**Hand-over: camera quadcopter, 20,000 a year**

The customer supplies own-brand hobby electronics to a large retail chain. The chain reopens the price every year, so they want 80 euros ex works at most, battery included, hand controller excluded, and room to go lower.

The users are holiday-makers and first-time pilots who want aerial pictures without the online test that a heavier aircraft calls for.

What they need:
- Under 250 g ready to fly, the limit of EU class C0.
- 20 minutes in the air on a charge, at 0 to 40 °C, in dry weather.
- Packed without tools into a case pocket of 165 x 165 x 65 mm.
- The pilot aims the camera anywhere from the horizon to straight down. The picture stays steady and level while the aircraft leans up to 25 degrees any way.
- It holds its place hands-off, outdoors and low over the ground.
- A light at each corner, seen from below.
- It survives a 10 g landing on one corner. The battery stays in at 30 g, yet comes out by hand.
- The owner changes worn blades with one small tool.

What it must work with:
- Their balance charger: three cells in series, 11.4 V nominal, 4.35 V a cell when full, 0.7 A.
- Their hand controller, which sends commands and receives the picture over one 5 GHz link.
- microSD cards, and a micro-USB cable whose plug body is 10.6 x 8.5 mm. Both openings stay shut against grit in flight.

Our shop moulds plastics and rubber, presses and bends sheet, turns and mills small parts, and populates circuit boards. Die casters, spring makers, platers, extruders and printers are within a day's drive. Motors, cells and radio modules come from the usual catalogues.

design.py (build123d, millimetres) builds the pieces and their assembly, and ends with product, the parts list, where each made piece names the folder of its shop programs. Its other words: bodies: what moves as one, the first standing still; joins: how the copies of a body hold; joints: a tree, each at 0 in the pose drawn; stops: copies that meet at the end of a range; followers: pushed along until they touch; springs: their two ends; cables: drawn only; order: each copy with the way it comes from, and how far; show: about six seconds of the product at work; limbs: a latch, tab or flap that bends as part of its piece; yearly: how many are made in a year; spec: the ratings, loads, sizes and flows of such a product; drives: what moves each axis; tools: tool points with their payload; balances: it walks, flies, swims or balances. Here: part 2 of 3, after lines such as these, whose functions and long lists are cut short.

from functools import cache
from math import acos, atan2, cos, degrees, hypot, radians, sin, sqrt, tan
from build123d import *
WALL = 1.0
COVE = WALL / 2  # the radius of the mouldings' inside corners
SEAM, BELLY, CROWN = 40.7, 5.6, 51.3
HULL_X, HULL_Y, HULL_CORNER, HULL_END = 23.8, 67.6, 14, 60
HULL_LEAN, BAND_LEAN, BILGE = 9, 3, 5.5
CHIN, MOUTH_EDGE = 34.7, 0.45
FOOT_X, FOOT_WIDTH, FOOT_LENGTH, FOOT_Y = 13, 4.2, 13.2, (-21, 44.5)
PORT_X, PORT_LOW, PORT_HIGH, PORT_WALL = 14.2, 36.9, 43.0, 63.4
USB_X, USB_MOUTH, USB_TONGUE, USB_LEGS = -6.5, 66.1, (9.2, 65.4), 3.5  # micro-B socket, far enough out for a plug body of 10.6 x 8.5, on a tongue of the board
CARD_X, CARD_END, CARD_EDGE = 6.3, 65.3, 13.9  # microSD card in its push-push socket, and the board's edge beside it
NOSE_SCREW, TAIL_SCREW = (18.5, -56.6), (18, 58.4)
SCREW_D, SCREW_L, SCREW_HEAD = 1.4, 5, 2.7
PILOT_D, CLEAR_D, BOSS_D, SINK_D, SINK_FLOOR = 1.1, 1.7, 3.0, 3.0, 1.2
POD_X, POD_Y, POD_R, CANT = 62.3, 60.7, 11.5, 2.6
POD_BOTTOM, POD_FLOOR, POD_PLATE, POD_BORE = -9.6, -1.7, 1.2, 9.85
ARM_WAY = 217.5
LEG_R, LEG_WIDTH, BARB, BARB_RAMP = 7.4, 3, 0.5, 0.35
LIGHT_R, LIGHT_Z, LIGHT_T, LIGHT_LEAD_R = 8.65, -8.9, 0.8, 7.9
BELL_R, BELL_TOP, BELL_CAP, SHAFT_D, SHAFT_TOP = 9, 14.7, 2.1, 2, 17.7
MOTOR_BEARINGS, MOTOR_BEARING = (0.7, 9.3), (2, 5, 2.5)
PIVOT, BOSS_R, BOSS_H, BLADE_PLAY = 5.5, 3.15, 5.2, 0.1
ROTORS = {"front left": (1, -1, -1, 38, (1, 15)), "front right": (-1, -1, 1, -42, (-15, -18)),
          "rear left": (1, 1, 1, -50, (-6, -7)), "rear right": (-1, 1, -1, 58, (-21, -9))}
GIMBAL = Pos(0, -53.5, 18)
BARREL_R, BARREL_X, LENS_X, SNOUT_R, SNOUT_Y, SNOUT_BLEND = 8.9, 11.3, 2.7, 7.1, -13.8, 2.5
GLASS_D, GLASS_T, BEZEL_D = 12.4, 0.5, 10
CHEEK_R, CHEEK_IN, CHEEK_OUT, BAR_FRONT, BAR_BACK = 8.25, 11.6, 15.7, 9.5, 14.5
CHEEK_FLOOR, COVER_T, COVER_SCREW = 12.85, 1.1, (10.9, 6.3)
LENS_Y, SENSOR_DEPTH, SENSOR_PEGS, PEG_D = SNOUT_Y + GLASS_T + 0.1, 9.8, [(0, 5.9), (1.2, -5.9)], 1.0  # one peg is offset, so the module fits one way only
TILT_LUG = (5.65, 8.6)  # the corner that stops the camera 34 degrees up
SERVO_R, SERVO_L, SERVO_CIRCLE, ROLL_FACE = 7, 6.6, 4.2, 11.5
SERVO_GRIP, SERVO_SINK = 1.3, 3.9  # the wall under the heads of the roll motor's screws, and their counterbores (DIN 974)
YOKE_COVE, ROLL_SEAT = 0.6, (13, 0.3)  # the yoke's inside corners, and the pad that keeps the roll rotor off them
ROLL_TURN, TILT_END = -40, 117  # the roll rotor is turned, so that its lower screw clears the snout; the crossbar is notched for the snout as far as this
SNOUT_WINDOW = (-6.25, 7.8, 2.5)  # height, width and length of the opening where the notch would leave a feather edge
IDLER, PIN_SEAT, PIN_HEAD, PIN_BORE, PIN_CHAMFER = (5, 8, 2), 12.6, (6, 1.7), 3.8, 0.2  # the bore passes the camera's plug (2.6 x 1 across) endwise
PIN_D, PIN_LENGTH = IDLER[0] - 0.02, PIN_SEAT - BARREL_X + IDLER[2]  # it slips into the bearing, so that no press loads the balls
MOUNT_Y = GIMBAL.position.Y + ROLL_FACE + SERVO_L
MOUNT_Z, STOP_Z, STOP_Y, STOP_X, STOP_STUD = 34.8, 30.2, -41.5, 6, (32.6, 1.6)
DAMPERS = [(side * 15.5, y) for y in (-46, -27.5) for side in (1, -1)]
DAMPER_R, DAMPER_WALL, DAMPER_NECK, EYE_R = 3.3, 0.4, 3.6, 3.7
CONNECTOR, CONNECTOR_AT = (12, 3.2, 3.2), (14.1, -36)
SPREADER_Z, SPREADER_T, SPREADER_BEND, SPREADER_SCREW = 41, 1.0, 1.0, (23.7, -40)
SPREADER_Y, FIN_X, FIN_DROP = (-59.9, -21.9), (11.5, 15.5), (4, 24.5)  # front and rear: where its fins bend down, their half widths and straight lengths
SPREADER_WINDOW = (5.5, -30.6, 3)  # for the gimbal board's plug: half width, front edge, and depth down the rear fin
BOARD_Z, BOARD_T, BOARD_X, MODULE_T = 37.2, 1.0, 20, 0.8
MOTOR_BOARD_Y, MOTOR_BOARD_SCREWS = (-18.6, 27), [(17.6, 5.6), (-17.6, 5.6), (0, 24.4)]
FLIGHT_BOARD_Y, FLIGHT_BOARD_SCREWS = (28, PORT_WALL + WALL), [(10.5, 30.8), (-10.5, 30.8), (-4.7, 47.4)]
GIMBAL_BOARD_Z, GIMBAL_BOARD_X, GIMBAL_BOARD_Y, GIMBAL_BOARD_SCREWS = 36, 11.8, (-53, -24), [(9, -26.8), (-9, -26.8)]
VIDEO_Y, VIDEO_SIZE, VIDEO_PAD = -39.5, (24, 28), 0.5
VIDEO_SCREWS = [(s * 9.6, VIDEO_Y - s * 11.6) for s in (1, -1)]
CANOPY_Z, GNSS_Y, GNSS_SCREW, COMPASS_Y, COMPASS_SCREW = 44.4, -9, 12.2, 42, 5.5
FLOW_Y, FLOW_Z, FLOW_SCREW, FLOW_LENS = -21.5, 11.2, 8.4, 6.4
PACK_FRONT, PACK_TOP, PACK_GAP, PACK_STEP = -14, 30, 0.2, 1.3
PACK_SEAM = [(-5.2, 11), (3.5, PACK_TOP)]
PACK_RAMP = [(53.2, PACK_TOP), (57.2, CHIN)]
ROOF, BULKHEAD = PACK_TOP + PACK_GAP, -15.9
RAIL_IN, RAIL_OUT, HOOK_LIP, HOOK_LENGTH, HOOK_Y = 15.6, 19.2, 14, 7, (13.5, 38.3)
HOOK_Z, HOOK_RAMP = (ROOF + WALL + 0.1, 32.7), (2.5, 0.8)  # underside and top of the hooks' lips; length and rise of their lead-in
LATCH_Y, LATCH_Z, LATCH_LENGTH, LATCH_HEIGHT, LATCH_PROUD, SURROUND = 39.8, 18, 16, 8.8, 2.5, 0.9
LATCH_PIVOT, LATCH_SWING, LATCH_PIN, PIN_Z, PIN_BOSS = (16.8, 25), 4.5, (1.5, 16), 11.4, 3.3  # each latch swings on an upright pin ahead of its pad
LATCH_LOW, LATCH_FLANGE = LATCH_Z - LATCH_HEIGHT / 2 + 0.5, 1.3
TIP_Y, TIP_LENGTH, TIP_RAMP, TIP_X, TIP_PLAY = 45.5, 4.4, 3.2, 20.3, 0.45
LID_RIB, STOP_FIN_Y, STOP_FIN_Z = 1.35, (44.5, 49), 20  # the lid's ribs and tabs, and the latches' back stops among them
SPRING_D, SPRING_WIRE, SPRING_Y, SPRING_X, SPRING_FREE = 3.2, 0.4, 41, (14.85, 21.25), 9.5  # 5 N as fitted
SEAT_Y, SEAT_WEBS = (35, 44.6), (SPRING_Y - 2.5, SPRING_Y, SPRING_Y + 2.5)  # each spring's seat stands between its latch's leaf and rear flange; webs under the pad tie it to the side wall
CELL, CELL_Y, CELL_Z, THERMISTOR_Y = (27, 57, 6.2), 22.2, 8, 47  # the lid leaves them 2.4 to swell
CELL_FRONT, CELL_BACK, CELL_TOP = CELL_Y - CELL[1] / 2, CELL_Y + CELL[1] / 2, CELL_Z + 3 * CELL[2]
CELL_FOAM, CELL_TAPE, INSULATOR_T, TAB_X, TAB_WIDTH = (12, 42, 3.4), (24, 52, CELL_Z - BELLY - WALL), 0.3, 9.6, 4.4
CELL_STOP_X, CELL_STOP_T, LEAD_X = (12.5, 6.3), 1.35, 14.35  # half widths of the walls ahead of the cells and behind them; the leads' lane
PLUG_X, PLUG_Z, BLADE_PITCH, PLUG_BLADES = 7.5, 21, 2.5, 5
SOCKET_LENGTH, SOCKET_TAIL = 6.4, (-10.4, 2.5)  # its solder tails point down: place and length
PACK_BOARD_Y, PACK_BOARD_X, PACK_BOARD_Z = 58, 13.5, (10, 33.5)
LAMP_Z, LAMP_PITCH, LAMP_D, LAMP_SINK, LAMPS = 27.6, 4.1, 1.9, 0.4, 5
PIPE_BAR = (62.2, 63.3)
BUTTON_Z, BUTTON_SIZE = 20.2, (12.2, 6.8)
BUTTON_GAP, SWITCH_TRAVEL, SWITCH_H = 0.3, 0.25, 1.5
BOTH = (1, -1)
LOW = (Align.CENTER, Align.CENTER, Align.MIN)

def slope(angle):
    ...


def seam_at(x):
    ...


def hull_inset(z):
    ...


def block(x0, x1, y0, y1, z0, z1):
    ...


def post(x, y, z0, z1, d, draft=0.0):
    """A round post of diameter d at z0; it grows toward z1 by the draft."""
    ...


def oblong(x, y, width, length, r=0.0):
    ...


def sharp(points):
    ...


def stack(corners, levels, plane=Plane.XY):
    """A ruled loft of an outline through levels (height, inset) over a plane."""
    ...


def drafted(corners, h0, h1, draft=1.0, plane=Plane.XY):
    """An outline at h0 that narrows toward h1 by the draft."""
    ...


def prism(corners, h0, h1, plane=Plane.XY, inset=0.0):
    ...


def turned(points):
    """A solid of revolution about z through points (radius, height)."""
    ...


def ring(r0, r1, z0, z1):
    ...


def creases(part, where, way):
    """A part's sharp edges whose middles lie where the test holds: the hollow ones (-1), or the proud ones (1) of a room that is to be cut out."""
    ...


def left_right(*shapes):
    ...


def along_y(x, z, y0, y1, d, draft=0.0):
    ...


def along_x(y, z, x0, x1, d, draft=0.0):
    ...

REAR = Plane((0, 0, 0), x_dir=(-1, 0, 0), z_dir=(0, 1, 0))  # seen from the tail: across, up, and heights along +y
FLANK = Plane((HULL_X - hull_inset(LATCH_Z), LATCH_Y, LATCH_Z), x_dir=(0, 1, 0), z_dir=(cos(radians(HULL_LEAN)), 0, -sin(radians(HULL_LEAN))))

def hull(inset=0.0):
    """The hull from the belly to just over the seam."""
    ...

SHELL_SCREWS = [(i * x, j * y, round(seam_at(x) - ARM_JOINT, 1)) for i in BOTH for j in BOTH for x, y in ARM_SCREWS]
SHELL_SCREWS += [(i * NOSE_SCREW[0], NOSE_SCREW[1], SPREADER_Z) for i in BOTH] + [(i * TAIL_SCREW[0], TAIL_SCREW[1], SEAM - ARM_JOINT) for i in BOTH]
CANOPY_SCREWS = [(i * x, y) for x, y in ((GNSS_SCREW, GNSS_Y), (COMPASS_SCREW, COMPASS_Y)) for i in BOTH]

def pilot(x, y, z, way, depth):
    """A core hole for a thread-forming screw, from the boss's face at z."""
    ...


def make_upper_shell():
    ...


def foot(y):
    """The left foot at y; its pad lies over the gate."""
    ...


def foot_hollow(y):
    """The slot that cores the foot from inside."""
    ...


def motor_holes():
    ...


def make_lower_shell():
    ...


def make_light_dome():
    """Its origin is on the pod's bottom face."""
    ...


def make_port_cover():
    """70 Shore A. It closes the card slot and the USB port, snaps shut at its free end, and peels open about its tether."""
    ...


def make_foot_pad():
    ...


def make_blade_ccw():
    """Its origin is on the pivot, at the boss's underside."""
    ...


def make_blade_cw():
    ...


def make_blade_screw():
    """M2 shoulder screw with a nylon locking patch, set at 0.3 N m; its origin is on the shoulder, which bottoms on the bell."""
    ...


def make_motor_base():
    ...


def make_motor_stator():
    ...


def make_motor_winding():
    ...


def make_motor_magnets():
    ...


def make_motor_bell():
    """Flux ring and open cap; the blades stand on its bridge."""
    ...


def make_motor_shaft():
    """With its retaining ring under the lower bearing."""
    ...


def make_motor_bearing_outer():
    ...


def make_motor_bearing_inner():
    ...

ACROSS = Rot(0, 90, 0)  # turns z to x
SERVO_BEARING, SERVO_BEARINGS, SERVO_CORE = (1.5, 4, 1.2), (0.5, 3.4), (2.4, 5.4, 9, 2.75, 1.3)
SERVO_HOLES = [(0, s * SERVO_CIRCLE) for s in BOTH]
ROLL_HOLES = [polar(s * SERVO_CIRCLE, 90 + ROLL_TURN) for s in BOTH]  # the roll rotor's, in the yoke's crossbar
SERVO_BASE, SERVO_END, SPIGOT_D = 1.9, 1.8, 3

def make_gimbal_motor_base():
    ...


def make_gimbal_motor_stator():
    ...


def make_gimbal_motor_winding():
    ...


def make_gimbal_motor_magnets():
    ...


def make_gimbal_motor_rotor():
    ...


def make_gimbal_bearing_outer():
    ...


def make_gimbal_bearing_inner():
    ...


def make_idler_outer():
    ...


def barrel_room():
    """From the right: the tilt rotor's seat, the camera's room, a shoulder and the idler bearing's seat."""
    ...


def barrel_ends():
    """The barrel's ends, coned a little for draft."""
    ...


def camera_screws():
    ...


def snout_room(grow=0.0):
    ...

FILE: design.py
@cache
def make_camera_front():
    with BuildPart() as front:
        add([along_x(0, 0, -16, 18, 2 * BARREL_R).rotate(Axis.X, -120), along_y(LENS_X, 0, SNOUT_Y, -1, 2 * SNOUT_R, 0.8)])
        fillet([e for e in front.edges() if e.geom_type == GeomType.BSPLINE], SNOUT_BLEND)
        chamfer(front.edges().group_by(Axis.Y)[0], 0.2)
        add(barrel_ends(), mode=Mode.INTERSECT)
        add([block(-20, 20, 0, 20, -20, 20), barrel_room(), snout_room() & block(-20, 8.2, -20, 2, -20, 20)], mode=Mode.SUBTRACT)
        inside, seat = along_x(0, 0, -9, 9, 2 * BARREL_R - WALL) + snout_room(WALL / 2), LENS_Y + SENSOR_DEPTH
        add([along_y(x, z, 0.8, SNOUT_Y, BOSS_D, 0.6) & inside for x, z in camera_screws()])
        # two ribs square the module's board, and their pegs clock it
        add([drafted(oblong(-LENS_X - x, z * 1.2, 1.4, 3.9), LENS_Y, seat, 0.55, REAR) & inside for x, z in SENSOR_PEGS])
        add([along_y(LENS_X + x, z, seat - 0.2, seat + 1.3, PEG_D, -1) for x, z in SENSOR_PEGS])
        add([along_y(LENS_X, 0, SNOUT_Y - 1, LENS_Y, GLASS_D + 0.1), along_y(LENS_X, 0, SNOUT_Y, SNOUT_Y + 2, BEZEL_D + 0.1)], mode=Mode.SUBTRACT)
        add([along_y(x, z, 1, -3.55, PILOT_D + 0.04, -0.55) for x, z in camera_screws()], mode=Mode.SUBTRACT)
    return front.part


@cache
def make_camera_back():
    barrel = along_x(0, 0, -16, 18, 2 * BARREL_R).rotate(Axis.X, 60)
    with BuildPart() as back:
        add(barrel & barrel_ends())
        add([block(-20, 20, -20, 0, -20, 20), barrel_room()], mode=Mode.SUBTRACT)
        add([along_y(x, z, 0, 9, SINK_D + 1.9, 0.6) & along_x(0, 0, -9, 9, 2 * BARREL_R - WALL) for x, z in camera_screws()])
        key = SERVO_L - CHEEK_IN
        add(block(key - 1.4, key - 0.2, SERVO_R - 0.85, BARREL_R - 0.5, -0.58, 0.58))  # keys the tilt rotor
        add(drafted(oblong(-8.4, TILT_LUG[1] - 1.1, 1.4, 2.3), -1.5, -TILT_LUG[0], 0.7, Plane.XZ) - barrel_room())  # meets the yoke when tilted up
        for x, z in camera_screws():
            add([along_y(x, z, -1, 0.8, BOSS_D + 0.15), along_y(x, z, 0, 3, CLEAR_D), along_y(x, z, 0.8 + SINK_FLOOR, 10, SINK_D, 0.6)], mode=Mode.SUBTRACT)
    return back.part


@cache
def make_lens_window():
    with BuildPart() as window:
        Cylinder(GLASS_D / 2, GLASS_T, align=LOW)
    return window.part


@cache
def make_camera_module():
    """Bezel, lens barrel, and sensor board with two slotted ears for the pegs; the lens looks along +z from the window's inner face."""
    r, seat, back = BEZEL_D / 2, -SENSOR_DEPTH, -SENSOR_DEPTH - MODULE_T
    with BuildPart() as module:
        add(turned([(0, -1.2), (3.7, -1.2), (3.9, -0.3), (4.2, -0.1), (r, -0.1), (r, -3), (4.2, -3), (4.2, seat), (4.5, seat), (4.5, back), (0, back)]))
        add([prism(oblong(x, y * 0.85, 2.8, 3.8, 0.8), back, seat) for x, y in SENSOR_PEGS])
        add([prism(oblong(x, y, PEG_D + 0.06, PEG_D + 0.4, PEG_D / 2), back, seat) for x, y in SENSOR_PEGS], mode=Mode.SUBTRACT)
        add(Pos(0, 0, -7.3) * Solid.make_sphere(7) & post(0, 0, -1.3, 0, 7))
        add(post(0, 0, -0.55, 0, 2.6), mode=Mode.SUBTRACT)
    return module.part


def cheek_outline(inset=0.0, back=BAR_BACK):
    """A cheek from the side: a half round that widens a little toward the bar, for draft."""
    r, lean = CHEEK_R - inset, radians(0.8)
    nose, high = (-r * sin(lean), r * cos(lean)), r / cos(lean) + (back - inset) * tan(lean)
    return Wire([Edge.make_three_point_arc(nose, (-r, 0), (nose[0], -nose[1])), Edge.make_line((nose[0], -nose[1]), (back - inset, -high)),
                 Edge.make_line((back - inset, -high), (back - inset, high)), Edge.make_line((back - inset, high), nose)])


def cheek_prism(x0, x1, inset=0.0, back=BAR_BACK):
    return Solid.extrude(Face(Plane.YZ.offset(x0) * cheek_outline(inset, back)), (x1 - x0, 0, 0))


def yoke_gap():
    """The camera's room between the cheeks, less the tilt motor's flat seat."""
    gap = [(s * (CHEEK_IN + 0.02 + (BAR_FRONT - y) * slope(0.6)), y, r) for s, y, r in ((1, BAR_FRONT, YOKE_COVE), (-1, BAR_FRONT, YOKE_COVE), (-1, -12, 0), (1, -12, 0))]
    return prism(gap, -12, 12) - along_x(0, 0, -CHEEK_IN, -13, 11)


def lead_grooves():
    """Open to the top, so that the camera's cables and the tilt motor's lead ride in them as the camera is lowered in; the motor's plug passes the right one."""
    return [drafted(oblong(-CHEEK_IN - 0.3, SERVO_CIRCLE + 0.2, 2.3, 2.6), CHEEK_R + 1, -1, 0.6), drafted(oblong(BARREL_X, 0, 2, 2.2), CHEEK_R + 1, 1, 0.6)]


def cover_screws():
    return [(COVER_SCREW[0], s * COVER_SCREW[1]) for s in BOTH]


@cache
def make_yoke():
    with BuildPart() as pocket:
        add(cheek_prism(CHEEK_FLOOR, CHEEK_OUT + 1, WALL))
        add([block(0, 20, y - 1.6, BAR_BACK, z - 1.6 * z / abs(z), 2 * z) for y, z in cover_screws()], mode=Mode.SUBTRACT)
        add(block(CHEEK_FLOOR, CHEEK_OUT + 1, BAR_BACK - 2, BAR_BACK + 1, -1.3, 1.3))  # way out for the cables
        fillet(creases(pocket.part, lambda p: p.X < CHEEK_OUT and p.Y < BAR_BACK + 0.5, 1), YOKE_COVE)
    with BuildPart() as recess:
        add(drafted(oblong(0, 0, 22, 14.7, 2), BAR_BACK + 0.1, ROLL_FACE - ROLL_SEAT[1], 1, REAR))
        fillet(recess.edges().group_by(Axis.Y)[0], YOKE_COVE)
        add(along_y(0, 0, ROLL_FACE, BAR_FRONT, ROLL_SEAT[0]), mode=Mode.SUBTRACT)
    with BuildPart() as yoke:
        add(cheek_prism(-CHEEK_OUT, CHEEK_OUT))
        add([yoke_gap(), *left_right(pocket.part)], mode=Mode.SUBTRACT)
        # seats of the roll rotor, the tilt motor and the pin
        add(along_x(0, 0, CHEEK_FLOOR - 0.5, PIN_SEAT + PIN_HEAD[1], PIN_HEAD[0] + 2.6))
        fillet(yoke.edges(Select.NEW), YOKE_COVE)
        add([recess.part, along_y(0, 0, BAR_FRONT - 1, BAR_BACK, SPIGOT_D + 0.1)], mode=Mode.SUBTRACT)
        for (x, z), (_, tilt_z) in zip(ROLL_HOLES, SERVO_HOLES):
            add([along_y(x, z, BAR_FRONT - 1, BAR_BACK, 1.8), along_y(x, z, BAR_FRONT - 1, ROLL_FACE - SERVO_GRIP, SERVO_SINK), along_x(0, tilt_z, -CHEEK_IN + 0.1, -14, 1.8)], mode=Mode.SUBTRACT)
        add([*lead_grooves(), along_x(0, 0, CHEEK_IN - 0.1, 15, IDLER[0] + 0.15), along_x(0, 0, PIN_SEAT, 15, PIN_HEAD[0] + 0.04)], mode=Mode.SUBTRACT)
        add(ACROSS * post(0, 0, PIN_SEAT + PIN_HEAD[1] - 0.35, 15, PIN_HEAD[0] - 0.06, 45), mode=Mode.SUBTRACT)
        add(left_right(*(along_x(y, z, CHEEK_OUT + 0.1, CHEEK_OUT - 3.55, PILOT_D + 0.04, -0.55) for y, z in cover_screws())), mode=Mode.SUBTRACT)
        # the notch that lets the camera's snout by under the crossbar
        high, width, length = SNOUT_WINDOW
        add([along_y(LENS_X, 0, SNOUT_Y, -1, 2 * SNOUT_R, 0.8).rotate(Axis.X, TILT_END),
             drafted(oblong(-LENS_X, high, width, length, 0.5), BAR_FRONT - 0.5, ROLL_FACE + 0.4, 1, REAR)], mode=Mode.SUBTRACT)
    return yoke.part


@cache
def make_cheek_cover():
    """The left one as drawn; its origin is on the tilt axis, at the yoke's face."""
    with BuildPart() as cover:
        add(cheek_prism(0, COVER_T))
        chamfer(cover.faces().sort_by(Axis.X)[-1].edges(), 0.2)
        add((ACROSS * ring(CHEEK_R - WALL - 1.05, CHEEK_R - WALL - 0.1, -1.2, 0.1)) & block(-2, 1, -9, -2, -9, 9))  # locating lip
        add(along_x(-PIN_HEAD[0] / 2, 0, PIN_SEAT + PIN_HEAD[1] + 0.15 - CHEEK_OUT, 0.1, 1.3, 1))  # keeps the tilt pin in
        for y, z in cover_screws():
            add(Pos(0, y, z) * ACROSS * turned([(0, -1), (0.8, -1), (0.8, COVER_T - 0.55), (1.3, COVER_T - 0.05), (1.3, 2), (0, 2)]), mode=Mode.SUBTRACT)
    return cover.part


@cache
def make_tilt_pin():
    """Hollow, with eased mouths for the camera's cables; its origin is under the head, which slips into the yoke and is kept by the cheek cover."""
    r, bore, length, head, thick, c = PIN_D / 2, PIN_BORE / 2, PIN_LENGTH, PIN_HEAD[0] / 2, PIN_HEAD[1], PIN_CHAMFER
    with BuildPart() as pin:
        add(turned([(bore, c - length), (bore + c, -length), (r - c, -length), (r, c - length), (r, 0), (head - c, 0), (head, c), (head, thick), (bore + c, thick), (bore, thick - c)]))
    return pin.part


def mount_plan():
    (x, front), (_, back) = DAMPERS[0], DAMPERS[2]
    out, waist = x + EYE_R, GIMBAL_BOARD_X + 0.4
    half = [(out, front - EYE_R - 0.2, EYE_R), (out, front + EYE_R, EYE_R - 0.3), (waist, front + EYE_R + 0.8, 2), (waist, back - EYE_R - 0.8, 2), (out, back - EYE_R, EYE_R - 0.3), (out, back + EYE_R + 0.2, EYE_R)]
    return half + [(-x, y, r) for x, y, r in half[::-1]]


def mount_web():
    """The upright that carries the roll motor, without the motor's flat seat."""
    axis = GIMBAL.position.Z
    web = drafted(oblong(0, MOUNT_Y + 0.92, 15.2, 1.7), MOUNT_Z + 0.5, axis - 8, 0.55)
    return web & prism([(-9, MOUNT_Z + 1, 0), (-7.2, axis - 7.2, 6.6), (7.2, axis - 7.2, 6.6), (9, MOUNT_Z + 1, 0)], -MOUNT_Y - 3, -MOUNT_Y + 1, Plane.XZ)


def mount_holes():
    """For the roll motor's two screws, and an open slot that its lead is laid into."""
    slot = prism(oblong(SERVO_CIRCLE + 2.5, GIMBAL.position.Z, 8, 1.8, 0.85), MOUNT_Y - 1, MOUNT_Y + 1.9, REAR)
    return [slot, *(along_y(x, GIMBAL.position.Z + z, MOUNT_Y - 1, MOUNT_Y + 1.9, 1.8) for x, z in SERVO_HOLES)]


def stop_hollow(grow=0.0):
    levels = [(MOUNT_Z + WALL + 0.1, -grow), (STOP_Z + 2.6, 0.1 - grow), (STOP_Z + 1.2 - grow, 1.5)]
    return stack(oblong(0, (STOP_Y + 1.1 + MOUNT_Y) / 2, 2 * STOP_X - 2.3, MOUNT_Y - STOP_Y - 1.1, COVE + 0.1), levels)


@cache
def make_gimbal_mount():
    axis, top = GIMBAL.position.Z, MOUNT_Z + WALL
    with BuildPart() as mount:
        add([prism(mount_plan(), MOUNT_Z, top), mount_web(), along_y(0, axis, MOUNT_Y, MOUNT_Y + 1, 12.4)])
        add(block(DAMPERS[0][0] + 0.9, DAMPERS[0][0] + 3.1, DAMPERS[0][1] + 1, DAMPERS[2][1] - 1, MOUNT_Z, top))  # carries the connector's outer end
        # gussets
        gusset = prism(sharp([(MOUNT_Y + 1, MOUNT_Z + 0.5), (MOUNT_Y + 8, MOUNT_Z + 0.5), (MOUNT_Y + 1, axis)]), 0, 9, Plane.YZ)
        add(left_right(gusset & drafted(oblong(5.4, MOUNT_Y + 4, 1.25, 12), MOUNT_Z + 0.5, axis, 0.55)))
        # the block over the yoke stops the roll
        stop = prism(sharp([(-STOP_X, top - 0.2), (-STOP_X + 0.1, STOP_Z + 1.8), (-3.3, STOP_Z), (3.3, STOP_Z), (STOP_X - 0.1, STOP_Z + 1.8), (STOP_X, top - 0.2)]), -MOUNT_Y - 0.8, -STOP_Y + 1, Plane.XZ)
        add(stop & drafted(oblong(0, STOP_Y + 5, 20, 10), top, STOP_Z - 1, 1))
        fillet(creases(mount.part, lambda p: abs(p.X) < GIMBAL_BOARD_X and p.Z > axis + SERVO_R, -1), COVE)
        add(stop_hollow(), mode=Mode.SUBTRACT)
        add(along_y(0, STOP_STUD[0], STOP_Y + 0.4, STOP_Y - 0.25, STOP_STUD[1]))
        # the gimbal board's bosses and rests
        add([post(x, y, GIMBAL_BOARD_Z, MOUNT_Z + 0.5, BOSS_D + 0.2) for x, y in GIMBAL_BOARD_SCREWS])
        add([post(x, y, GIMBAL_BOARD_Z - SCREW_L - 0.6, MOUNT_Z + 0.5, BOSS_D + 0.1, 0.7) for x, y in GIMBAL_BOARD_SCREWS])
        fillet(mount.edges(Select.NEW), COVE)
        add([post(s * 9, DAMPERS[0][1] - 1.5, GIMBAL_BOARD_Z, MOUNT_Z + 0.5, 1.6) for s in BOTH])
        add([pilot(x, y, GIMBAL_BOARD_Z, -1, SCREW_L - 0.4) for x, y in GIMBAL_BOARD_SCREWS], mode=Mode.SUBTRACT)
        add([post(x, y, MOUNT_Z - 1, top + 1, DAMPER_NECK) for x, y in DAMPERS], mode=Mode.SUBTRACT)
        add(mount_holes(), mode=Mode.SUBTRACT)
        add([along_y(x, axis + z, MOUNT_Y + SERVO_GRIP, MOUNT_Y + 3, SERVO_SINK) for x, z in SERVO_HOLES], mode=Mode.SUBTRACT)
    return mount.part


@cache
def make_camera_connector():
    """Housing, with its locking flap between two ears."""
    width, depth, high = CONNECTOR
    with BuildPart() as connector:
        Box(*CONNECTOR, align=LOW)
        add([block(0.9 - width / 2, width / 2 - 0.9, -depth / 2, 0.8 - depth / 2, 0, 1.1), block(-1, 1, -depth / 2, 0.5 - depth / 2, 1.7, high - 0.6)], mode=Mode.SUBTRACT)
    return connector.part


@cache
def make_damper():
    """A thin hollow ball between two grooves, 0.55 N/mm: the gimbal rings at about 45 Hz, under the rotors' 162. z = 0 is the mount's underside."""
    neck, high = DAMPER_NECK / 2, SPREADER_Z - MOUNT_Z
    top, middle, foot = high + SPREADER_T, (high + WALL) / 2, neck + DAMPER_WALL
    with BuildPart() as damper:
        with BuildSketch(Plane.XZ):
            with BuildLine():
                Polyline((1.1, WALL + 0.3), (1.1, -1), (neck, -1), (2.5, -0.3), (2.5, 0), (neck, 0), (neck, WALL), (foot, WALL))
                ThreePointArc((foot, WALL), (DAMPER_R, middle), (foot, high))
                Polyline((foot, high), (neck, high), (neck, top), (2.5, top), (2.5, top + 0.3), (neck, top + 1), (1.1, top + 1), (1.1, high - 0.3), (neck + 0.1, high - 0.3))
                ThreePointArc((neck + 0.1, high - 0.3), (DAMPER_R - DAMPER_WALL, middle), (neck + 0.1, WALL + 0.3))
                Line((neck + 0.1, WALL + 0.3), (1.1, WALL + 0.3))
            make_face()
        revolve(axis=Axis.Z)
    return damper.part


SPREADER_SIDE = [(21.2, SPREADER_Y[0] + 0.8, 2.4), (21.2, -43, 1.5), (26.4, -42.7, 2.2), (26.4, -37.3, 2.2), (19, -37.3, 1), (17.5, -40.6, 1),
                 (12.4, -40.6, 1), (12.4, -32, 1), (19.6, -31.6, 2.5), (19.6, SPREADER_Y[1] - 1.2, 2)]
SPREADER_HOLES = [(x, y, DAMPER_NECK) for x, y in DAMPERS] + [(s * x, y, 1.8) for x, y in (NOSE_SCREW, SPREADER_SCREW) for s in BOTH] + [(x, y, 1.8) for x, y in VIDEO_SCREWS]


def spreader_plan(front, rear, r=0.0):
    """The plate, with its fins running out to front and rear."""
    half = [(FIN_X[0], front, r), (FIN_X[0], SPREADER_SIDE[0][1], 0.5), *SPREADER_SIDE, (FIN_X[1], SPREADER_SIDE[-1][1], 0.5), (FIN_X[1], rear, r)]
    return half + [(-x, y, r) for x, y, r in half[::-1]]


@cache
def make_heat_spreader():
    """Carries the video module and the gimbal's dampers; its two fins hang in the open air of the nose, over the camera and behind it."""
    half, front, depth = SPREADER_WINDOW
    with BuildPart() as plate:
        add(prism(spreader_plan(*SPREADER_Y), 0, SPREADER_T))
        for s, y, x, drop in zip((-1, 1), SPREADER_Y, FIN_X, FIN_DROP):
            bend = Pos(0, y, -SPREADER_BEND) * ACROSS * ring(SPREADER_BEND, SPREADER_BEND + SPREADER_T, -x, x)
            add(bend & block(-x, x, y, y + 5 * s, -SPREADER_BEND, 5))
            fin = [(-x, -SPREADER_BEND, 0), (-x, -SPREADER_BEND - drop, 1.5), (x, -SPREADER_BEND - drop, 1.5), (x, -SPREADER_BEND, 0)]
            add(prism(fin, y + s * SPREADER_BEND, y + s * (SPREADER_BEND + SPREADER_T), REAR))
        add([post(x, y, 0, SPREADER_T, d) for x, y, d in SPREADER_HOLES], mode=Mode.SUBTRACT)
        add(prism(oblong(0, front + 10, 2 * half, 20, 1), -5, 5) & prism(oblong(0, 10 - SPREADER_BEND - depth, 2 * half, 20, 1), front - 1, 0, REAR), mode=Mode.SUBTRACT)
    return plate.part


# ---------------------------------------------------------------- battery

def pack_level(drop=0.0):
    """All under the battery's top, lowered by drop."""
    return prism(sharp([(-30, -5), (-30, PACK_TOP - drop), *((y + 0.45 * drop, z - drop) for y, z in PACK_RAMP), (80, CHIN - drop), (80, -5)]), -30, 30, Plane.YZ)


@cache
def pack_body(inset=0.0):
    """The hull behind the slanted seam, and the narrower nose that enters the belly."""
    (y0, z0), (y1, z1) = PACK_SEAM
    seam = [(y1 + 1.3, 0), (y1 + 0.9, 40)] if inset else [(y0 + 0.2, 0), (y0, z0), (y1 + (y1 - y0) * 10 / (z1 - z0), z1 + 10)]
    nose = [(PACK_FRONT + inset + 0.4, 0), (PACK_FRONT + inset - 0.1, 40), (20, 40), (20, 0)]
    with BuildPart() as body:
        add(hull(inset) & prism(sharp([*seam, (80, 40), (80, 0)]), -30, 30, Plane.YZ))
        add(hull(inset + PACK_STEP) & prism(sharp(nose), -30, 30, Plane.YZ))
    return body.part


def latch_outline(y0=0.0, y1=0.0):
    front, back, low, high = LATCH_Y - LATCH_LENGTH / 2 - y0, LATCH_Y + LATCH_LENGTH / 2 + y1, LATCH_Z - LATCH_HEIGHT / 2, LATCH_Z + LATCH_HEIGHT / 2
    return [(front, low, LATCH_HEIGHT / 2 - 0.2), (back, low, 1.6), (back, high, 1.6), (front, high, LATCH_HEIGHT / 2 - 0.2)]


def flank(z0, z1):
    """A slab along the left wall, between two heights over its outer face."""
    return FLANK * block(-30, 30, -30, 30, z0, z1)


def lamps():
    return [(k - (LAMPS - 1) / 2) * LAMP_PITCH for k in range(LAMPS)]


def button_prism(y0, y1, grow=0.0):
    return prism(oblong(0, BUTTON_Z, *BUTTON_SIZE, 0.8), y0, y1, REAR, -grow)


def latch_surround():
    plan = [(y - LATCH_Y, z - LATCH_Z, r) for y, z, r in latch_outline(0, 4.6)]
    return stack(plan, [(-0.5, -1.9), (SURROUND, -0.9)], FLANK)


def latch_stop():
    """The x that the back of a latch's rear flange reaches at the foot of its stop."""
    return HULL_X - hull_inset(STOP_FIN_Z) - (WALL + 1.1) / cos(radians(HULL_LEAN)) - (STOP_FIN_Y[1] - LATCH_PIVOT[1]) * slope(LATCH_SWING)


def latch_window():
    return prism(latch_outline(0, 0.3), 17, 25, Plane.YZ, -0.2)


def socket_notch():
    return drafted(oblong(0, PACK_FRONT + 0.5, 2 * PLUG_X + 1.1, 4), PACK_TOP, PLUG_Z, 3)


def floor_pocket():
    """Keeps the floor even where the nose steps in."""
    return drafted(oblong(0, 1.2, 25, 10, 1), BELLY + 3, BELLY + WALL, 3)


def tail_holes():
    """For the button, and the gauge's countersunk lamps."""
    skin = lambda x: HULL_Y - HULL_END + sqrt((HULL_END - hull_inset(LAMP_Z)) ** 2 - x ** 2)
    sinks = [along_y(x, LAMP_Z, skin(x) - LAMP_SINK - 0.2, skin(x) + 0.6, LAMP_D - 0.3, 37) for x in lamps()]
    return [button_prism(61, 70, 0.2), *(along_y(x, LAMP_Z, 61, 70, LAMP_D) for x in lamps()), *sinks]


REAR_STOP_Y = CELL_BACK + INSULATOR_T + 0.05

def tray_room():
    """The inside of the battery's tray, round its walls, seats and bosses."""
    # the springs' seats, whose backs lean away from the cells, and their webs up to the windows' sills
    face, floor, sill, tip = SPRING_X[0], BELLY + WALL, LATCH_Z - LATCH_HEIGHT / 2 - 0.2, LATCH_Z + 2.2
    section = [*sharp([(face - 2, floor), (face - 2, BELLY), (face + 0.15, BELLY), (face - 0.03, tip), (face - 0.95, tip), (face - 1.15, sill)]), (face - 1.24, floor, COVE)]
    with BuildPart() as spring_seat:
        add(prism(section, -50, -30, Plane.XZ) & drafted(oblong(14, sum(SEAT_Y) / 2, 6, SEAT_Y[1] - SEAT_Y[0]), BELLY, LATCH_Z + 3, 0.6))
        add([drafted(oblong(face + 2.5, y, 6, WALL + 0.05), BELLY, sill, 0.6) for y in SEAT_WEBS])
        fillet(creases(spring_seat.part, lambda p: p.Z < tip, -1), COVE)
    # seats of the board, and bosses of the latches' pins
    seats = [drafted(oblong(PACK_BOARD_X - 0.4, PACK_BOARD_Y + 2, 3.2, 6.4), BELLY, PACK_BOARD_Z[0] + 4, 0.6), post(*LATCH_PIVOT, LATCH_LOW - 0.1, BELLY, PIN_BOSS, 0.6)]
    # ribbed walls stop the cells at both ends; the front one also takes the plug's push on the socket
    stops = [drafted(oblong(0, y, 2 * x, CELL_STOP_T), BELLY + 0.5, top, 0.55)
             for x, y, top in zip(CELL_STOP_X, (CELL_FRONT - CELL_STOP_T / 2, REAR_STOP_Y + CELL_STOP_T / 2), (CELL_TOP, PACK_TOP - WALL - 0.3))]
    stops += [drafted(oblong(x, REAR_STOP_Y + 2.6, CELL_STOP_T, 4.2), BELLY + 0.5, CELL_TOP - 0.6, 0.55) for x in (1.5 - CELL_STOP_X[1], 0, CELL_STOP_X[1] - 1.5)]
    stops += left_right(drafted(oblong(PLUG_X + 0.8, (PACK_FRONT + CELL_FRONT - 0.6) / 2, WALL, CELL_FRONT - 0.6 - PACK_FRONT), BELLY, PLUG_Z - 5, 0.55))
    with BuildPart() as room:
        add([pack_body(WALL), floor_pocket()])
        add(stops, mode=Mode.SUBTRACT)
        fillet(creases(room.part, lambda p: p.Z < PACK_TOP, 1), COVE)
        add(left_right(spring_seat.part), mode=Mode.SUBTRACT)
        fillet(creases(room.part, lambda p: abs(p.X) > face and SEAT_Y[0] < p.Y < SEAT_Y[1] and p.Z < sill - 1, 1), COVE)
        add(left_right(*seats), mode=Mode.SUBTRACT)
    return room.part


@cache
def make_battery_tray():
    low, _ = PACK_BOARD_Z
    with BuildPart() as tray:
        add([pack_body(), *left_right(foot(FOOT_Y[1]), latch_surround())])
        add(pack_level(WALL), mode=Mode.INTERSECT)
        add(tray_room(), mode=Mode.SUBTRACT)
        slot = drafted(oblong(0, PACK_BOARD_Y + BOARD_T / 2, 2 * PACK_BOARD_X + 0.3, BOARD_T + 0.2), low + 4.1, low, 0.6)
        add([slot, socket_notch(), *tail_holes()], mode=Mode.SUBTRACT)
        add(left_right(latch_window(), foot_hollow(FOOT_Y[1]), post(*LATCH_PIVOT, PIN_Z, LATCH_LOW, LATCH_PIN[0] + 0.02, 0.5)), mode=Mode.SUBTRACT)
        add(left_right(post(*LATCH_PIVOT, CELL_Z + 0.8, PIN_Z + 0.1, 1, 0.6)), mode=Mode.SUBTRACT)  # cores the bosses under the pins
    return tray.part


def hook_windows():
    """Let the core reach the undersides of the hooks' lips, which rise toward the front as a lead-in."""
    lip, (run, rise), end = HOOK_Z[0], HOOK_RAMP, HOOK_LENGTH / 2 + 0.3
    side = lambda y: sharp([(y - end, PACK_TOP - 2), (y + end, PACK_TOP - 2), (y + end, lip), (y - HOOK_LENGTH / 2 + run, lip), (y - end, lip + rise * (1 + 0.3 / run))])
    return left_right(*(prism(side(y), HOOK_LIP - 0.3, RAIL_IN + 0.2, Plane.YZ) for y in HOOK_Y))


@cache
def make_battery_lid():
    under, stem, (lip, top) = PACK_TOP - WALL, RAIL_IN + 0.2, HOOK_Z
    with BuildPart() as lid:
        add(pack_body() & pack_level())
        add(pack_level(WALL), mode=Mode.SUBTRACT)
        # hooks that ride on the bay's roof, tabs inside the tray's rim, ribs from the hooks to the tabs, and keepers of the board
        hook = sharp([(stem, under + 0.2), (stem + 2.2, under + 0.2), (stem + 1.2, top), (HOOK_LIP, top), (HOOK_LIP, lip), (stem, lip)])
        add(left_right(*(prism(hook, -y - HOOK_LENGTH / 2, -y + HOOK_LENGTH / 2, Plane.XZ) for y in HOOK_Y)))
        add(hook_windows(), mode=Mode.SUBTRACT)
        inner = HULL_X - hull_inset(under - 1.5) - WALL - 0.1
        add(left_right(*(block(x - LID_RIB, x, y - 3, y + 3, under - 1.5, under + 0.3) for x, y in (*((inner, y) for y in HOOK_Y), (inner - PACK_STEP, -9.3)))))
        add(left_right(*(block(stem + 0.2, inner, y + s * (3 - LID_RIB), y + s * 3, under - 1.5, under + 0.3) for y in HOOK_Y for s in BOTH)))
        add(left_right(*(block(8, 12, y, y + LID_RIB, PACK_BOARD_Z[1] - 1.8, CHIN - 0.6) for y in (PACK_BOARD_Y - 0.1 - LID_RIB, PACK_BOARD_Y + BOARD_T + 0.1))))
        # a block behind the top of the cells' rear stop
        add(block(-CELL_STOP_X[1], CELL_STOP_X[1], REAR_STOP_Y + CELL_STOP_T - 0.1, REAR_STOP_Y + CELL_STOP_T - 0.1 + LID_RIB, under - 1.6, under + 0.3))
        # for each latch a boss over its pin, an angled fin that ends its swing, and a slot for its tip
        (x, y), stop, (y0, y1) = LATCH_PIVOT, latch_stop(), STOP_FIN_Y
        fin = sharp([(stop - LID_RIB, y0), (stop, y0), (stop, y1 + 0.6), (stop + 2.4, y1 + 0.6), (stop + 2.4, y1 + 0.6 + LID_RIB), (stop - LID_RIB, y1 + 0.6 + LID_RIB)])
        add(left_right(post(x, y, PIN_Z + LATCH_PIN[1] - 1.8, under + 0.3, PIN_BOSS - 0.1, 0.6), stack(fin, [(STOP_FIN_Z, 0), (under + 0.3, -0.085)])))
        add(left_right(Pos(x, y, PIN_Z + LATCH_PIN[1]) * turned([(0, 0.3), (LATCH_PIN[0] / 2 + 0.03, 0.3), (LATCH_PIN[0] / 2 + 0.05, -1.4), (LATCH_PIN[0] / 2 + 0.5, -1.9), (0, -1.9)])), mode=Mode.SUBTRACT)
        add(left_right(block(stop + 0.4, 25, TIP_Y - TIP_LENGTH / 2 - 0.2, TIP_Y + TIP_LENGTH / 2 + 0.4, under - 1, PACK_TOP + 1)), mode=Mode.SUBTRACT)
    return lid.part


def latch_hollows():
    return [drafted(oblong(y, LATCH_Z, width, 5.4, 0.8), 17, 20.8, 1, Plane.YZ) for y, width in ((LATCH_Y - 3.7, 3.4), (LATCH_Y + 5.3, 2.8))]


def latch_bore(z0, z1):
    return post(*LATCH_PIVOT, z0, z1, LATCH_PIN[0] + 0.1)


@cache
def make_left_latch():
    """Knuckle and leaf, ribbed pad, rear flange, and the arm whose tip drops into the rail's notch."""
    y0, y1, back, (x, y) = TIP_Y - TIP_LENGTH / 2, TIP_Y + TIP_LENGTH / 2, LATCH_Y + LATCH_LENGTH / 2 + LATCH_FLANGE, LATCH_PIVOT
    ramp = FLANK * prism(sharp([(-1.4, LATCH_PROUD), (-9, LATCH_PROUD - 0.8), (-9, 4), (9, 4), (9, LATCH_PROUD)]), -9, 9, Plane.XZ)
    grooves = [FLANK * prism(sharp([(x - 0.4, LATCH_PROUD + 0.1), (x, LATCH_PROUD - 0.25), (x + 0.4, LATCH_PROUD + 0.1)]), -9, 9, Plane.XZ) for x in (-0.7 + 0.85 * k for k in range(9))]
    arm = sharp([(y0 + 1.5, LATCH_LOW), (back, LATCH_LOW), (back, LATCH_Z + 5.4), (y1, LATCH_Z + 6.5), (y1, PACK_TOP - 1.3), (y0, PACK_TOP - 1.3), (y0, LATCH_Z + 3), (y0 + 1.5, LATCH_Z + 3)])
    high, leaf_end = 2 * (LATCH_Z - LATCH_LOW), LATCH_Y - LATCH_LENGTH / 2 + 2.2
    leaf = oblong((y + leaf_end) / 2 + 0.25, LATCH_Z, leaf_end - y - 0.5, high - 0.2)
    knuckle = prism(oblong(x + 2.5, y, 8, PIN_BOSS, 1.4), 10, 26) & drafted(oblong(y, LATCH_Z, PIN_BOSS + 0.1, high), 21, x - 2, 0.6, Plane.YZ) & flank(-9, -WALL - 0.2)
    with BuildPart() as latch:
        add(stack(latch_outline(), [(17, -0.04), (24, 0.06)], Plane.YZ) & flank(-WALL - 0.1, 3))
        add([ramp, *grooves, along_x(SPRING_Y, LATCH_Z, SPRING_X[1], 16, SPRING_D + 0.25, 0.6)], mode=Mode.SUBTRACT)
        add([prism(p, 14, 25, Plane.YZ) & flank(-WALL - 1.1, -WALL - 0.01) for p in (arm, leaf)])
        add(knuckle)
        add(block(TIP_X - 1.4, TIP_X, y0, y1, PACK_TOP - 3.4, PACK_TOP - 1.3))
        add(prism(sharp([(TIP_X - 1.4, y0), (TIP_X - 1.15, y0), (TIP_X, y0 + TIP_RAMP), (TIP_X, y1), (TIP_X - 1.4, y1)]), PACK_TOP - 1.3, ROOF + WALL + 0.6))
        add([*latch_hollows(), latch_bore(10, 26)], mode=Mode.SUBTRACT)
    return latch.part


@cache
def make_right_latch():
    with BuildPart() as latch:
        add(make_left_latch())
        mirror(about=Plane.YZ, mode=Mode.REPLACE)
    return latch.part


@cache
def make_latch_pin():
    with BuildPart() as pin:
        Cylinder(LATCH_PIN[0] / 2, LATCH_PIN[1], align=LOW)
        chamfer(pin.edges().filter_by(GeomType.CIRCLE), 0.15)
    return pin.part


@cache
def make_latch_spring():
    with BuildPart() as spring:
        add(ring(SPRING_D / 2 - SPRING_WIRE, SPRING_D / 2, 0, SPRING_X[1] - SPRING_X[0]))
    return spring.part


SWITCH_TOP = PACK_BOARD_Y + BOARD_T + SWITCH_H


@cache
def make_power_button():
    with BuildPart() as button:
        add(button_prism(60, 70) & hull(0.1))
        add(button_prism(60, 70, 0.9) & hull(WALL + 0.01))
        add(hull(2 * WALL), mode=Mode.SUBTRACT)
        add(along_y(0, BUTTON_Z, SWITCH_TOP + BUTTON_GAP, 63, 1.6, 1))
    return button.part


@cache
def make_light_pipe():
    """Five rods on a bar, from the gauge's lamps to the pack's rear face."""
    with BuildPart() as pipe:
        add(prism(oblong(0, LAMP_Z, LAMPS * LAMP_PITCH - 0.8, 3, 0.8), *PIPE_BAR, REAR))
        add([along_y(x, LAMP_Z, 63, 68, LAMP_D - 0.25) & hull(LAMP_SINK - 0.1) for x in lamps()])
        add([along_y(x, LAMP_Z, SWITCH_TOP + 0.2, 62.5, LAMP_D - 0.25, 1) for x in lamps()])
    return pipe.part


@cache
def make_pouch_cell():
    with BuildPart() as cell:
        Box(*CELL, align=LOW)
        fillet(cell.edges().filter_by(Axis.Y), 1.6)
        fillet(cell.faces().sort_by(Axis.Y)[0].edges(), 1)  # the pouch's folded end
    return cell.part


def make_pad(width, length, thick):
    with BuildPart() as pad:
        Box(width, length, thick, align=LOW)
    return pad.part


@cache
def make_cell_foam():
    """Drawn free; the lid squeezes it by 29%."""
    return make_pad(*CELL_FOAM)


@cache
def make_cell_thermistor():
    return make_pad(3.6, 5, 0.5)


@cache
def make_cell_tape():
    return make_pad(*CELL_TAPE)


def tab_levels():
    return [CELL_Z + (k + 0.5) * CELL[2] for k in range(3)]


@cache
def make_cell_insulator():
    """Covers the cells' live end; the tabs pass through its slits."""
    with BuildPart() as sheet:
        add(block(-CELL[0] / 2, CELL[0] / 2, 0, INSULATOR_T, CELL_Z, CELL_TOP))
        add([prism(oblong(s * TAB_X, z, TAB_WIDTH + 0.6, 1, 0.4), -1, 1, REAR) for s in BOTH for z in tab_levels()], mode=Mode.SUBTRACT)
    return sheet.part


BLADE_X = [(k - (PLUG_BLADES - 1) / 2) * BLADE_PITCH for k in range(PLUG_BLADES)]


def plug_blades(thick, length, high):
    return [block(x - thick / 2, x + thick / 2, PACK_FRONT - 0.5, PACK_FRONT + length, PLUG_Z + 4 - high / 2, PLUG_Z + 4 + high / 2) for x in BLADE_X]


@cache
def make_battery_socket():
    with BuildPart() as socket:
        add([block(-PLUG_X, PLUG_X, PACK_FRONT, PACK_FRONT + SOCKET_LENGTH, PLUG_Z, PACK_TOP - WALL), block(-PLUG_X - 1.5, PLUG_X + 1.5, PACK_FRONT + 1.2, PACK_FRONT + 2.4, PLUG_Z, PACK_TOP - WALL)])
        add(plug_blades(0.6, 5.4, 4.4), mode=Mode.SUBTRACT)
        add([block(x - 0.25, x + 0.25, SOCKET_TAIL[0] - 0.6, SOCKET_TAIL[0] + 0.6, PLUG_Z - SOCKET_TAIL[1], PLUG_Z) for x in BLADE_X])
    return socket.part


@cache
def make_battery_plug():
    """Five blades (minus, first tap, data, second tap, plus); it hangs from the motor board, and the bulkhead stands between its flanges."""
    top = PACK_TOP - WALL - 0.2
    with BuildPart() as plug:
        add([block(-PLUG_X, PLUG_X, PACK_FRONT - 4, PACK_FRONT, PLUG_Z, top), block(-PLUG_X + 1, PLUG_X - 1, PACK_FRONT - 3.6, PACK_FRONT - 1.4, top, BOARD_Z),
             *(block(-PLUG_X - 1.5, PLUG_X + 1.5, y0, y1, PLUG_Z, top) for y0, y1 in ((PACK_FRONT - 0.7, PACK_FRONT - 0.05), (BULKHEAD - 1.1, BULKHEAD - 0.15))), *plug_blades(0.56, 5, 4)])
    return plug.part


@cache
def make_switch_body():
    with BuildPart() as body:
        Box(4.2, 3.2, SWITCH_H - 0.4, align=LOW)
        add(post(0, 0, SWITCH_H - 0.6 - SWITCH_TRAVEL, SWITCH_H, 1.9), mode=Mode.SUBTRACT)
    return body.part


@cache
def make_switch_plunger():
    with BuildPart() as plunger:
        add(post(0, 0, SWITCH_H - 0.6, SWITCH_H, 1.8))
    return plunger.part


# ---------------------------------------------------------------- boards, modules and screws

def board_plan(half, span, r=1.5):
    return oblong(0, sum(span) / 2, 2 * half, span[1] - span[0], r)


def notched_disc(r, half, bottom):
    """A disc with two opposite notches for the dome's legs."""
    with BuildSketch() as disc:
        Circle(r)
        with Locations((0, bottom + 2), (0, -bottom - 2)):
            RectangleRounded(2 * half, 4, 0.5, mode=Mode.SUBTRACT)
    return disc.sketch


FLIGHT_SIDE = [(BOARD_X, FLIGHT_BOARD_Y[0], 1.5), (BOARD_X, 55.4, 1.5), (CARD_EDGE, 55.4, 1)]
FLIGHT_TAIL = [(CARD_EDGE, FLIGHT_BOARD_Y[1], 0.6), (USB_X + USB_TONGUE[0] / 2 + 1, FLIGHT_BOARD_Y[1], 1), (USB_X + USB_TONGUE[0] / 2, USB_TONGUE[1], 0.6),
               (USB_X - USB_TONGUE[0] / 2, USB_TONGUE[1], 0.5), (USB_X - USB_TONGUE[0] / 2, PORT_WALL - 0.3, 1), (-CARD_EDGE, PORT_WALL - 0.3, 1)]
BOARD_HOLE = 1.8


def bare_board(plan, holes):
    with BuildPart() as board:
        add(prism(plan, 0, BOARD_T))
        add([post(x, y, 0, BOARD_T, BOARD_HOLE) for x, y in holes], mode=Mode.SUBTRACT)
    return board.part


@cache
def make_motor_board():
    return bare_board(board_plan(BOARD_X, MOTOR_BOARD_Y), MOTOR_BOARD_SCREWS)


@cache
def make_flight_board():
    return bare_board(FLIGHT_SIDE + FLIGHT_TAIL + [(-x, y, r) for x, y, r in FLIGHT_SIDE[::-1]], FLIGHT_BOARD_SCREWS)


@cache
def make_gimbal_board():
    return bare_board(board_plan(GIMBAL_BOARD_X, GIMBAL_BOARD_Y), GIMBAL_BOARD_SCREWS)


@cache
def make_pack_board():
    with BuildPart() as board:
        add(prism(board_plan(PACK_BOARD_X, PACK_BOARD_Z, 0.8), 0, BOARD_T))
    return board.part


@cache
def make_light_board():
    with BuildPart() as board:
        extrude(notched_disc(LIGHT_R, LEG_WIDTH / 2 + 0.25, LEG_R - 0.3), amount=LIGHT_T)
    return board.part


def module_board(width, length, screw):
    with BuildPart() as board:
        add(prism(oblong(0, 0, width, length, 1), 0, MODULE_T))
        add([post(s * screw, 0, 0, MODULE_T, BOARD_HOLE) for s in BOTH], mode=Mode.SUBTRACT)
    return board.part


@cache
def make_gnss_receiver():
    with BuildPart() as receiver:
        add([module_board(2 * GNSS_SCREW + 4, 19, GNSS_SCREW), block(-7.5, 7.5, -7.5, 7.5, -1.8, 0)])
    return receiver.part


@cache
def make_gnss_antenna():
    with BuildPart() as patch:
        add([prism(oblong(0, 0, 18, 18, 1.5), MODULE_T, 4.8), post(1, 0.5, 4.8, 5.1, 2)])
    return patch.part


@cache
def make_compass():
    with BuildPart() as compass:
        add([module_board(2 * COMPASS_SCREW + 4, 9, COMPASS_SCREW), block(-1.5, 1.5, -1.5, 1.5, MODULE_T, 1.7)])
    return compass.part


@cache
def make_flow_camera():
    with BuildPart() as camera:
        add([module_board(2 * FLOW_SCREW + 4, 8, FLOW_SCREW), block(-4.6, 4.6, -3.8, 3.8, -3.7, 0), post(0, 0, -3.7, BELLY + 0.8 - FLOW_Z, FLOW_LENS)])
        add(post(0, 0, BELLY + 1.2 - FLOW_Z, -6, 2.4, 40), mode=Mode.SUBTRACT)
    return camera.part


@cache
def make_video_module():
    """Its shield can squeezes the thermal pad by a fifth; z = 0 is the spreader's top."""
    with BuildPart() as module:
        add([prism(oblong(0, VIDEO_Y, *VIDEO_SIZE, 1), 2.5, 3.5), block(-9, 9, VIDEO_Y - 9, VIDEO_Y + 9, 0.8 * VIDEO_PAD, 2.5), block(-6, 6, VIDEO_Y - 10, VIDEO_Y + 2, 3.5, 4.8)])
        add([post(x, y, 0, 2.5, 3.2) for x, y in VIDEO_SCREWS])
        add([post(x, y, 0, 3.5, 1.6) for x, y in VIDEO_SCREWS], mode=Mode.SUBTRACT)
    return module.part


@cache
def make_thermal_pad():
    return make_pad(17, 17, VIDEO_PAD)


@cache
def make_antenna():
    return make_pad(13, 6, 0.3)


@cache
def make_barometer_foam():
    with BuildPart() as foam:
        Box(5.4, 5.4, 3, align=LOW)
        Box(3, 3, 1.2, align=LOW, mode=Mode.SUBTRACT)
    return foam.part


def cross_screw(profile, top, span):
    with BuildPart() as screw:
        add(turned(profile))
        cross = [block(-a, a, -b, b, top - span, top + 1) & post(0, 0, top - span * 0.4, top + 0.1, span * 0.3, 40) for a, b in ((span, span / 10), (span / 10, span))]
        add(cross, mode=Mode.SUBTRACT)
    return screw.part


def pan_screw(d, length, head, high, point):
    return cross_screw([(0, -length), (point[0] / 2, -length), (d / 2, point[1] - length), (d / 2, 0), (head / 2, 0), (head / 2, high * 0.55), (head * 0.33, high), (0, high)], high, head * 0.6)


@cache
def make_shell_screw():
    return pan_screw(SCREW_D, SCREW_L, SCREW_HEAD, 1.16, (0.3, 1.12))


@cache
def make_motor_screw():
    return pan_screw(2, 4, 4, 1.6, (1.5, 0.24))  # ISO 7045 M2 x 4


@cache
def make_gimbal_screw():
    return pan_screw(1.6, 3, 3.2, 1.3, (1.2, 0.19))  # ISO 7045 M1.6 x 3


@cache
def make_cover_screw():
    return cross_screw([(0, -4), (0.3, -4), (0.7, -3.3), (0.7, -0.65), (1.2, -0.15), (1.2, 0), (0, 0)], 0, 1.6)


# ---------------------------------------------------------------- places

FLIP = Rot(180, 0, 0)
BLADE_FOLD = (-131.9, 127.2)  # an anticlockwise blade meets the shaft behind, and its twin's boss ahead
PODS, SEATS, BELLS, BLADES = [], [], [], {1: [], -1: []}
for name, (side, end, hand, angle, swings) in ROTORS.items():
    axis = Pos(side * POD_X, end * POD_Y, seam_at(POD_X)) * Rot(0, side * CANT, 0)
    PODS.append(axis * Rot(0, 0, degrees(atan2(end * sin(radians(ARM_WAY)), side * cos(radians(ARM_WAY))))))
    SEATS.append(PODS[-1] * Pos(0, 0, POD_FLOOR))
    BELLS.append(axis * Pos(0, 0, POD_FLOOR) * Rot(0, 0, angle))
    for k, swing in enumerate(swings):
        BLADES[hand].append((name, k + 1, swing, BELLS[-1] * Rot(0, 0, 180 * k) * Pos(PIVOT, 0, BELL_TOP + BLADE_PLAY) * Rot(0, 0, swing)))
BLADE_SCREWS = [bell * Pos(s * PIVOT, 0, BELL_TOP) for bell in BELLS for s in BOTH]

SERVOS = [GIMBAL * Plane.XZ.offset(-ROLL_FACE - SERVO_L).location, GIMBAL * Plane.YZ.offset(-CHEEK_IN).location]  # roll, tilt
ROLL_ROTOR = SERVOS[0] * Rot(0, 0, ROLL_TURN)
GIMBAL_SCREWS = [servo * Pos(x, y, z) * turn for servo, z, turn in ((SERVOS[0], -SERVO_GRIP, FLIP), (ROLL_ROTOR, SERVO_L + SERVO_GRIP, Rot()), (SERVOS[1], CHEEK_IN - CHEEK_FLOOR, FLIP)) for x, y in SERVO_HOLES]
GIMBAL_SCREWS += [Pos(x, y, SPREADER_Z) * FLIP for x, y in VIDEO_SCREWS]
COVERS = [GIMBAL * Rot(0, turn, 0) * Pos(CHEEK_OUT, 0, 0) for turn in (0, 180)]
LENS = GIMBAL * Pos(LENS_X, LENS_Y, 0) * Rot(90, 0, 0)
IDLER_AT = GIMBAL * Pos(BARREL_X - IDLER[2], 0, 0) * ACROSS
PACK_BOARD_AT = Pos(0, PACK_BOARD_Y, 0) * REAR.location
SWITCH_AT = PACK_BOARD_AT * Pos(0, BUTTON_Z, BOARD_T)
ANTENNA_Y, ANTENNA_Z = -25.5, 21
ANTENNAS = [Rot(0, 0, turn) * Pos(0, s * ANTENNA_Y - LATCH_Y, 0) * FLANK.location * Pos(0, ANTENNA_Z - LATCH_Z, -WALL - 0.3) for turn, s in ((0, 1), (180, -1))]
SCREWS = {"shell": [Pos(x, y, z - SINK_FLOOR) * FLIP for x, y, z in SHELL_SCREWS],
          "canopy": [Pos(x, y, CANOPY_Z - MODULE_T) * FLIP for x, y in CANOPY_SCREWS],
          "motor board": [Pos(x, y, BOARD_Z + BOARD_T) for x, y in MOTOR_BOARD_SCREWS],
          "flight board": [Pos(x, y, BOARD_Z + BOARD_T) for x, y in FLIGHT_BOARD_SCREWS],
          "gimbal board": [Pos(x, y, GIMBAL_BOARD_Z + BOARD_T) for x, y in GIMBAL_BOARD_SCREWS],
          "spreader": [Pos(s * SPREADER_SCREW[0], SPREADER_SCREW[1], SPREADER_Z + SPREADER_T) for s in BOTH],
          "flow": [Pos(s * FLOW_SCREW, FLOW_Y, FLOW_Z + MODULE_T) for s in BOTH],
          "camera": [GIMBAL * Pos(x, 0.8 + SINK_FLOOR, z) * Rot(-90, 0, 0) for x, z in camera_screws()]}

# Solder pads and sockets that the cables end on
PAD_X, PHASE_PADS, LAMP_PADS = 18, {1: (22.6, 19.9, 17.2), -1: (-15.1, -12.4, -9.7)}, {1: (14.4, 12.4), -1: (-6.9, -4.9)}
LIGHT_PADS = [(LIGHT_LEAD_R - 0.6, s * 0.75) for s in BOTH]
MOTOR_LINK, PLUG_PINS = (0, 18.5), [(x, PACK_FRONT - 2.5) for x in BLADE_X]
FLIGHT_SOCKETS = {"motors": (0, 31.2), "receiver": (-16.7, 36.9), "compass": (-16.7, 47), "gimbal": (16.7, 35.9), "flow": (-9.5, 52), "video": (16.7, 47.5)}
GIMBAL_SOCKETS = {"flight": (0, -27.3), "roll": (-9.5, -36.5), "tilt": (0, -50.7), "camera": (9.5, -36.5)}  # all are entered from the side, and face the board's edges
PACK_LANDS_Z, PACK_LANDS = 28.2, {"minus": 10.3, "first tap": 4.8, "data": -2.5, "second tap": -4.4, "plus": -10.3}
THERMISTOR_LANDS, CELL_LANDS = (-0.4, 1.4), [(8.8, 12.1), (-10, 15.6), (-10, 19.8), (-10.3, 23.9)]

if __name__ == "__main__":
    assembly = Compound(children=[
        Location() * make_lower_shell(),  # Lower shell-1
        Location() * make_upper_shell(),  # Upper shell-1
        Location() * make_port_cover(),  # Port cover-1
        *[Pos(s * FOOT_X, y, 0) * make_foot_pad() for y in FOOT_Y for s in BOTH],  # Foot pad
        *[pod * Pos(0, 0, POD_BOTTOM) * make_light_dome() for pod in PODS],  # Light dome
        *[pod * Pos(0, 0, LIGHT_Z) * make_light_board() for pod in PODS],  # Light board
        *[seat * make_motor_base() for seat in SEATS],  # Motor base
        *[seat * make_motor_stator() for seat in SEATS],  # Motor stator
        *[seat * make_motor_winding() for seat in SEATS],  # Motor winding
        *[seat * Pos(0, 0, z) * make_motor_bearing_outer() for seat in SEATS for z in MOTOR_BEARINGS],  # Motor bearing outer ring
        *[bell * Pos(0, 0, z) * make_motor_bearing_inner() for bell in BELLS for z in MOTOR_BEARINGS],  # Motor bearing inner ring
        *[bell * make_motor_shaft() for bell in BELLS],  # Motor shaft
        *[bell * make_motor_magnets() for bell in BELLS],  # Motor magnets
        *[bell * make_motor_bell() for bell in BELLS],  # Motor bell
        *[seat * Pos(x, y, -POD_PLATE) * FLIP * make_motor_screw() for seat in SEATS for x, y in motor_holes()],  # Motor screw
        *[place * make_blade_ccw() for *_, place in BLADES[1]],  # Blade CCW
        *[place * make_blade_cw() for *_, place in BLADES[-1]],  # Blade CW
        *[place * make_blade_screw() for place in BLADE_SCREWS],  # Blade screw
        Pos(0, 0, SPREADER_Z) * make_heat_spreader(),  # Heat spreader-1
        *[Pos(x, y, MOUNT_Z) * make_damper() for x, y in DAMPERS],  # Damper
        Location() * make_gimbal_mount(),  # Gimbal mount-1
        Pos(*CONNECTOR_AT, MOUNT_Z - CONNECTOR[2]) * make_camera_connector(),  # Camera connector-1
        *[servo * make_gimbal_motor_base() for servo in SERVOS],  # Gimbal motor base
        *[servo * make_gimbal_motor_stator() for servo in SERVOS],  # Gimbal motor stator
        *[servo * make_gimbal_motor_winding() for servo in SERVOS],  # Gimbal motor winding
        *[servo * make_gimbal_motor_magnets() for servo in SERVOS],  # Gimbal motor magnets
        *[servo * make_gimbal_motor_rotor() for servo in (ROLL_ROTOR, SERVOS[1])],  # Gimbal motor rotor
        *[servo * Pos(0, 0, z) * make_gimbal_bearing_outer() for servo in SERVOS for z in SERVO_BEARINGS],  # Gimbal bearing outer ring
        *[servo * Pos(0, 0, z) * make_gimbal_bearing_inner() for servo in SERVOS for z in SERVO_BEARINGS],  # Gimbal bearing inner ring
        *[place * make_gimbal_screw() for place in GIMBAL_SCREWS],  # Gimbal screw
        GIMBAL * make_yoke(),  # Yoke-1
        *[place * make_cheek_cover() for place in COVERS],  # Cheek cover
        *[place * Pos(COVER_T, y, z) * ACROSS * make_cover_screw() for place in COVERS for y, z in cover_screws()],  # Cover screw
        GIMBAL * Pos(PIN_SEAT, 0, 0) * ACROSS * make_tilt_pin(),  # Tilt pin-1
        IDLER_AT * make_idler_outer(),  # Idler bearing outer ring-1
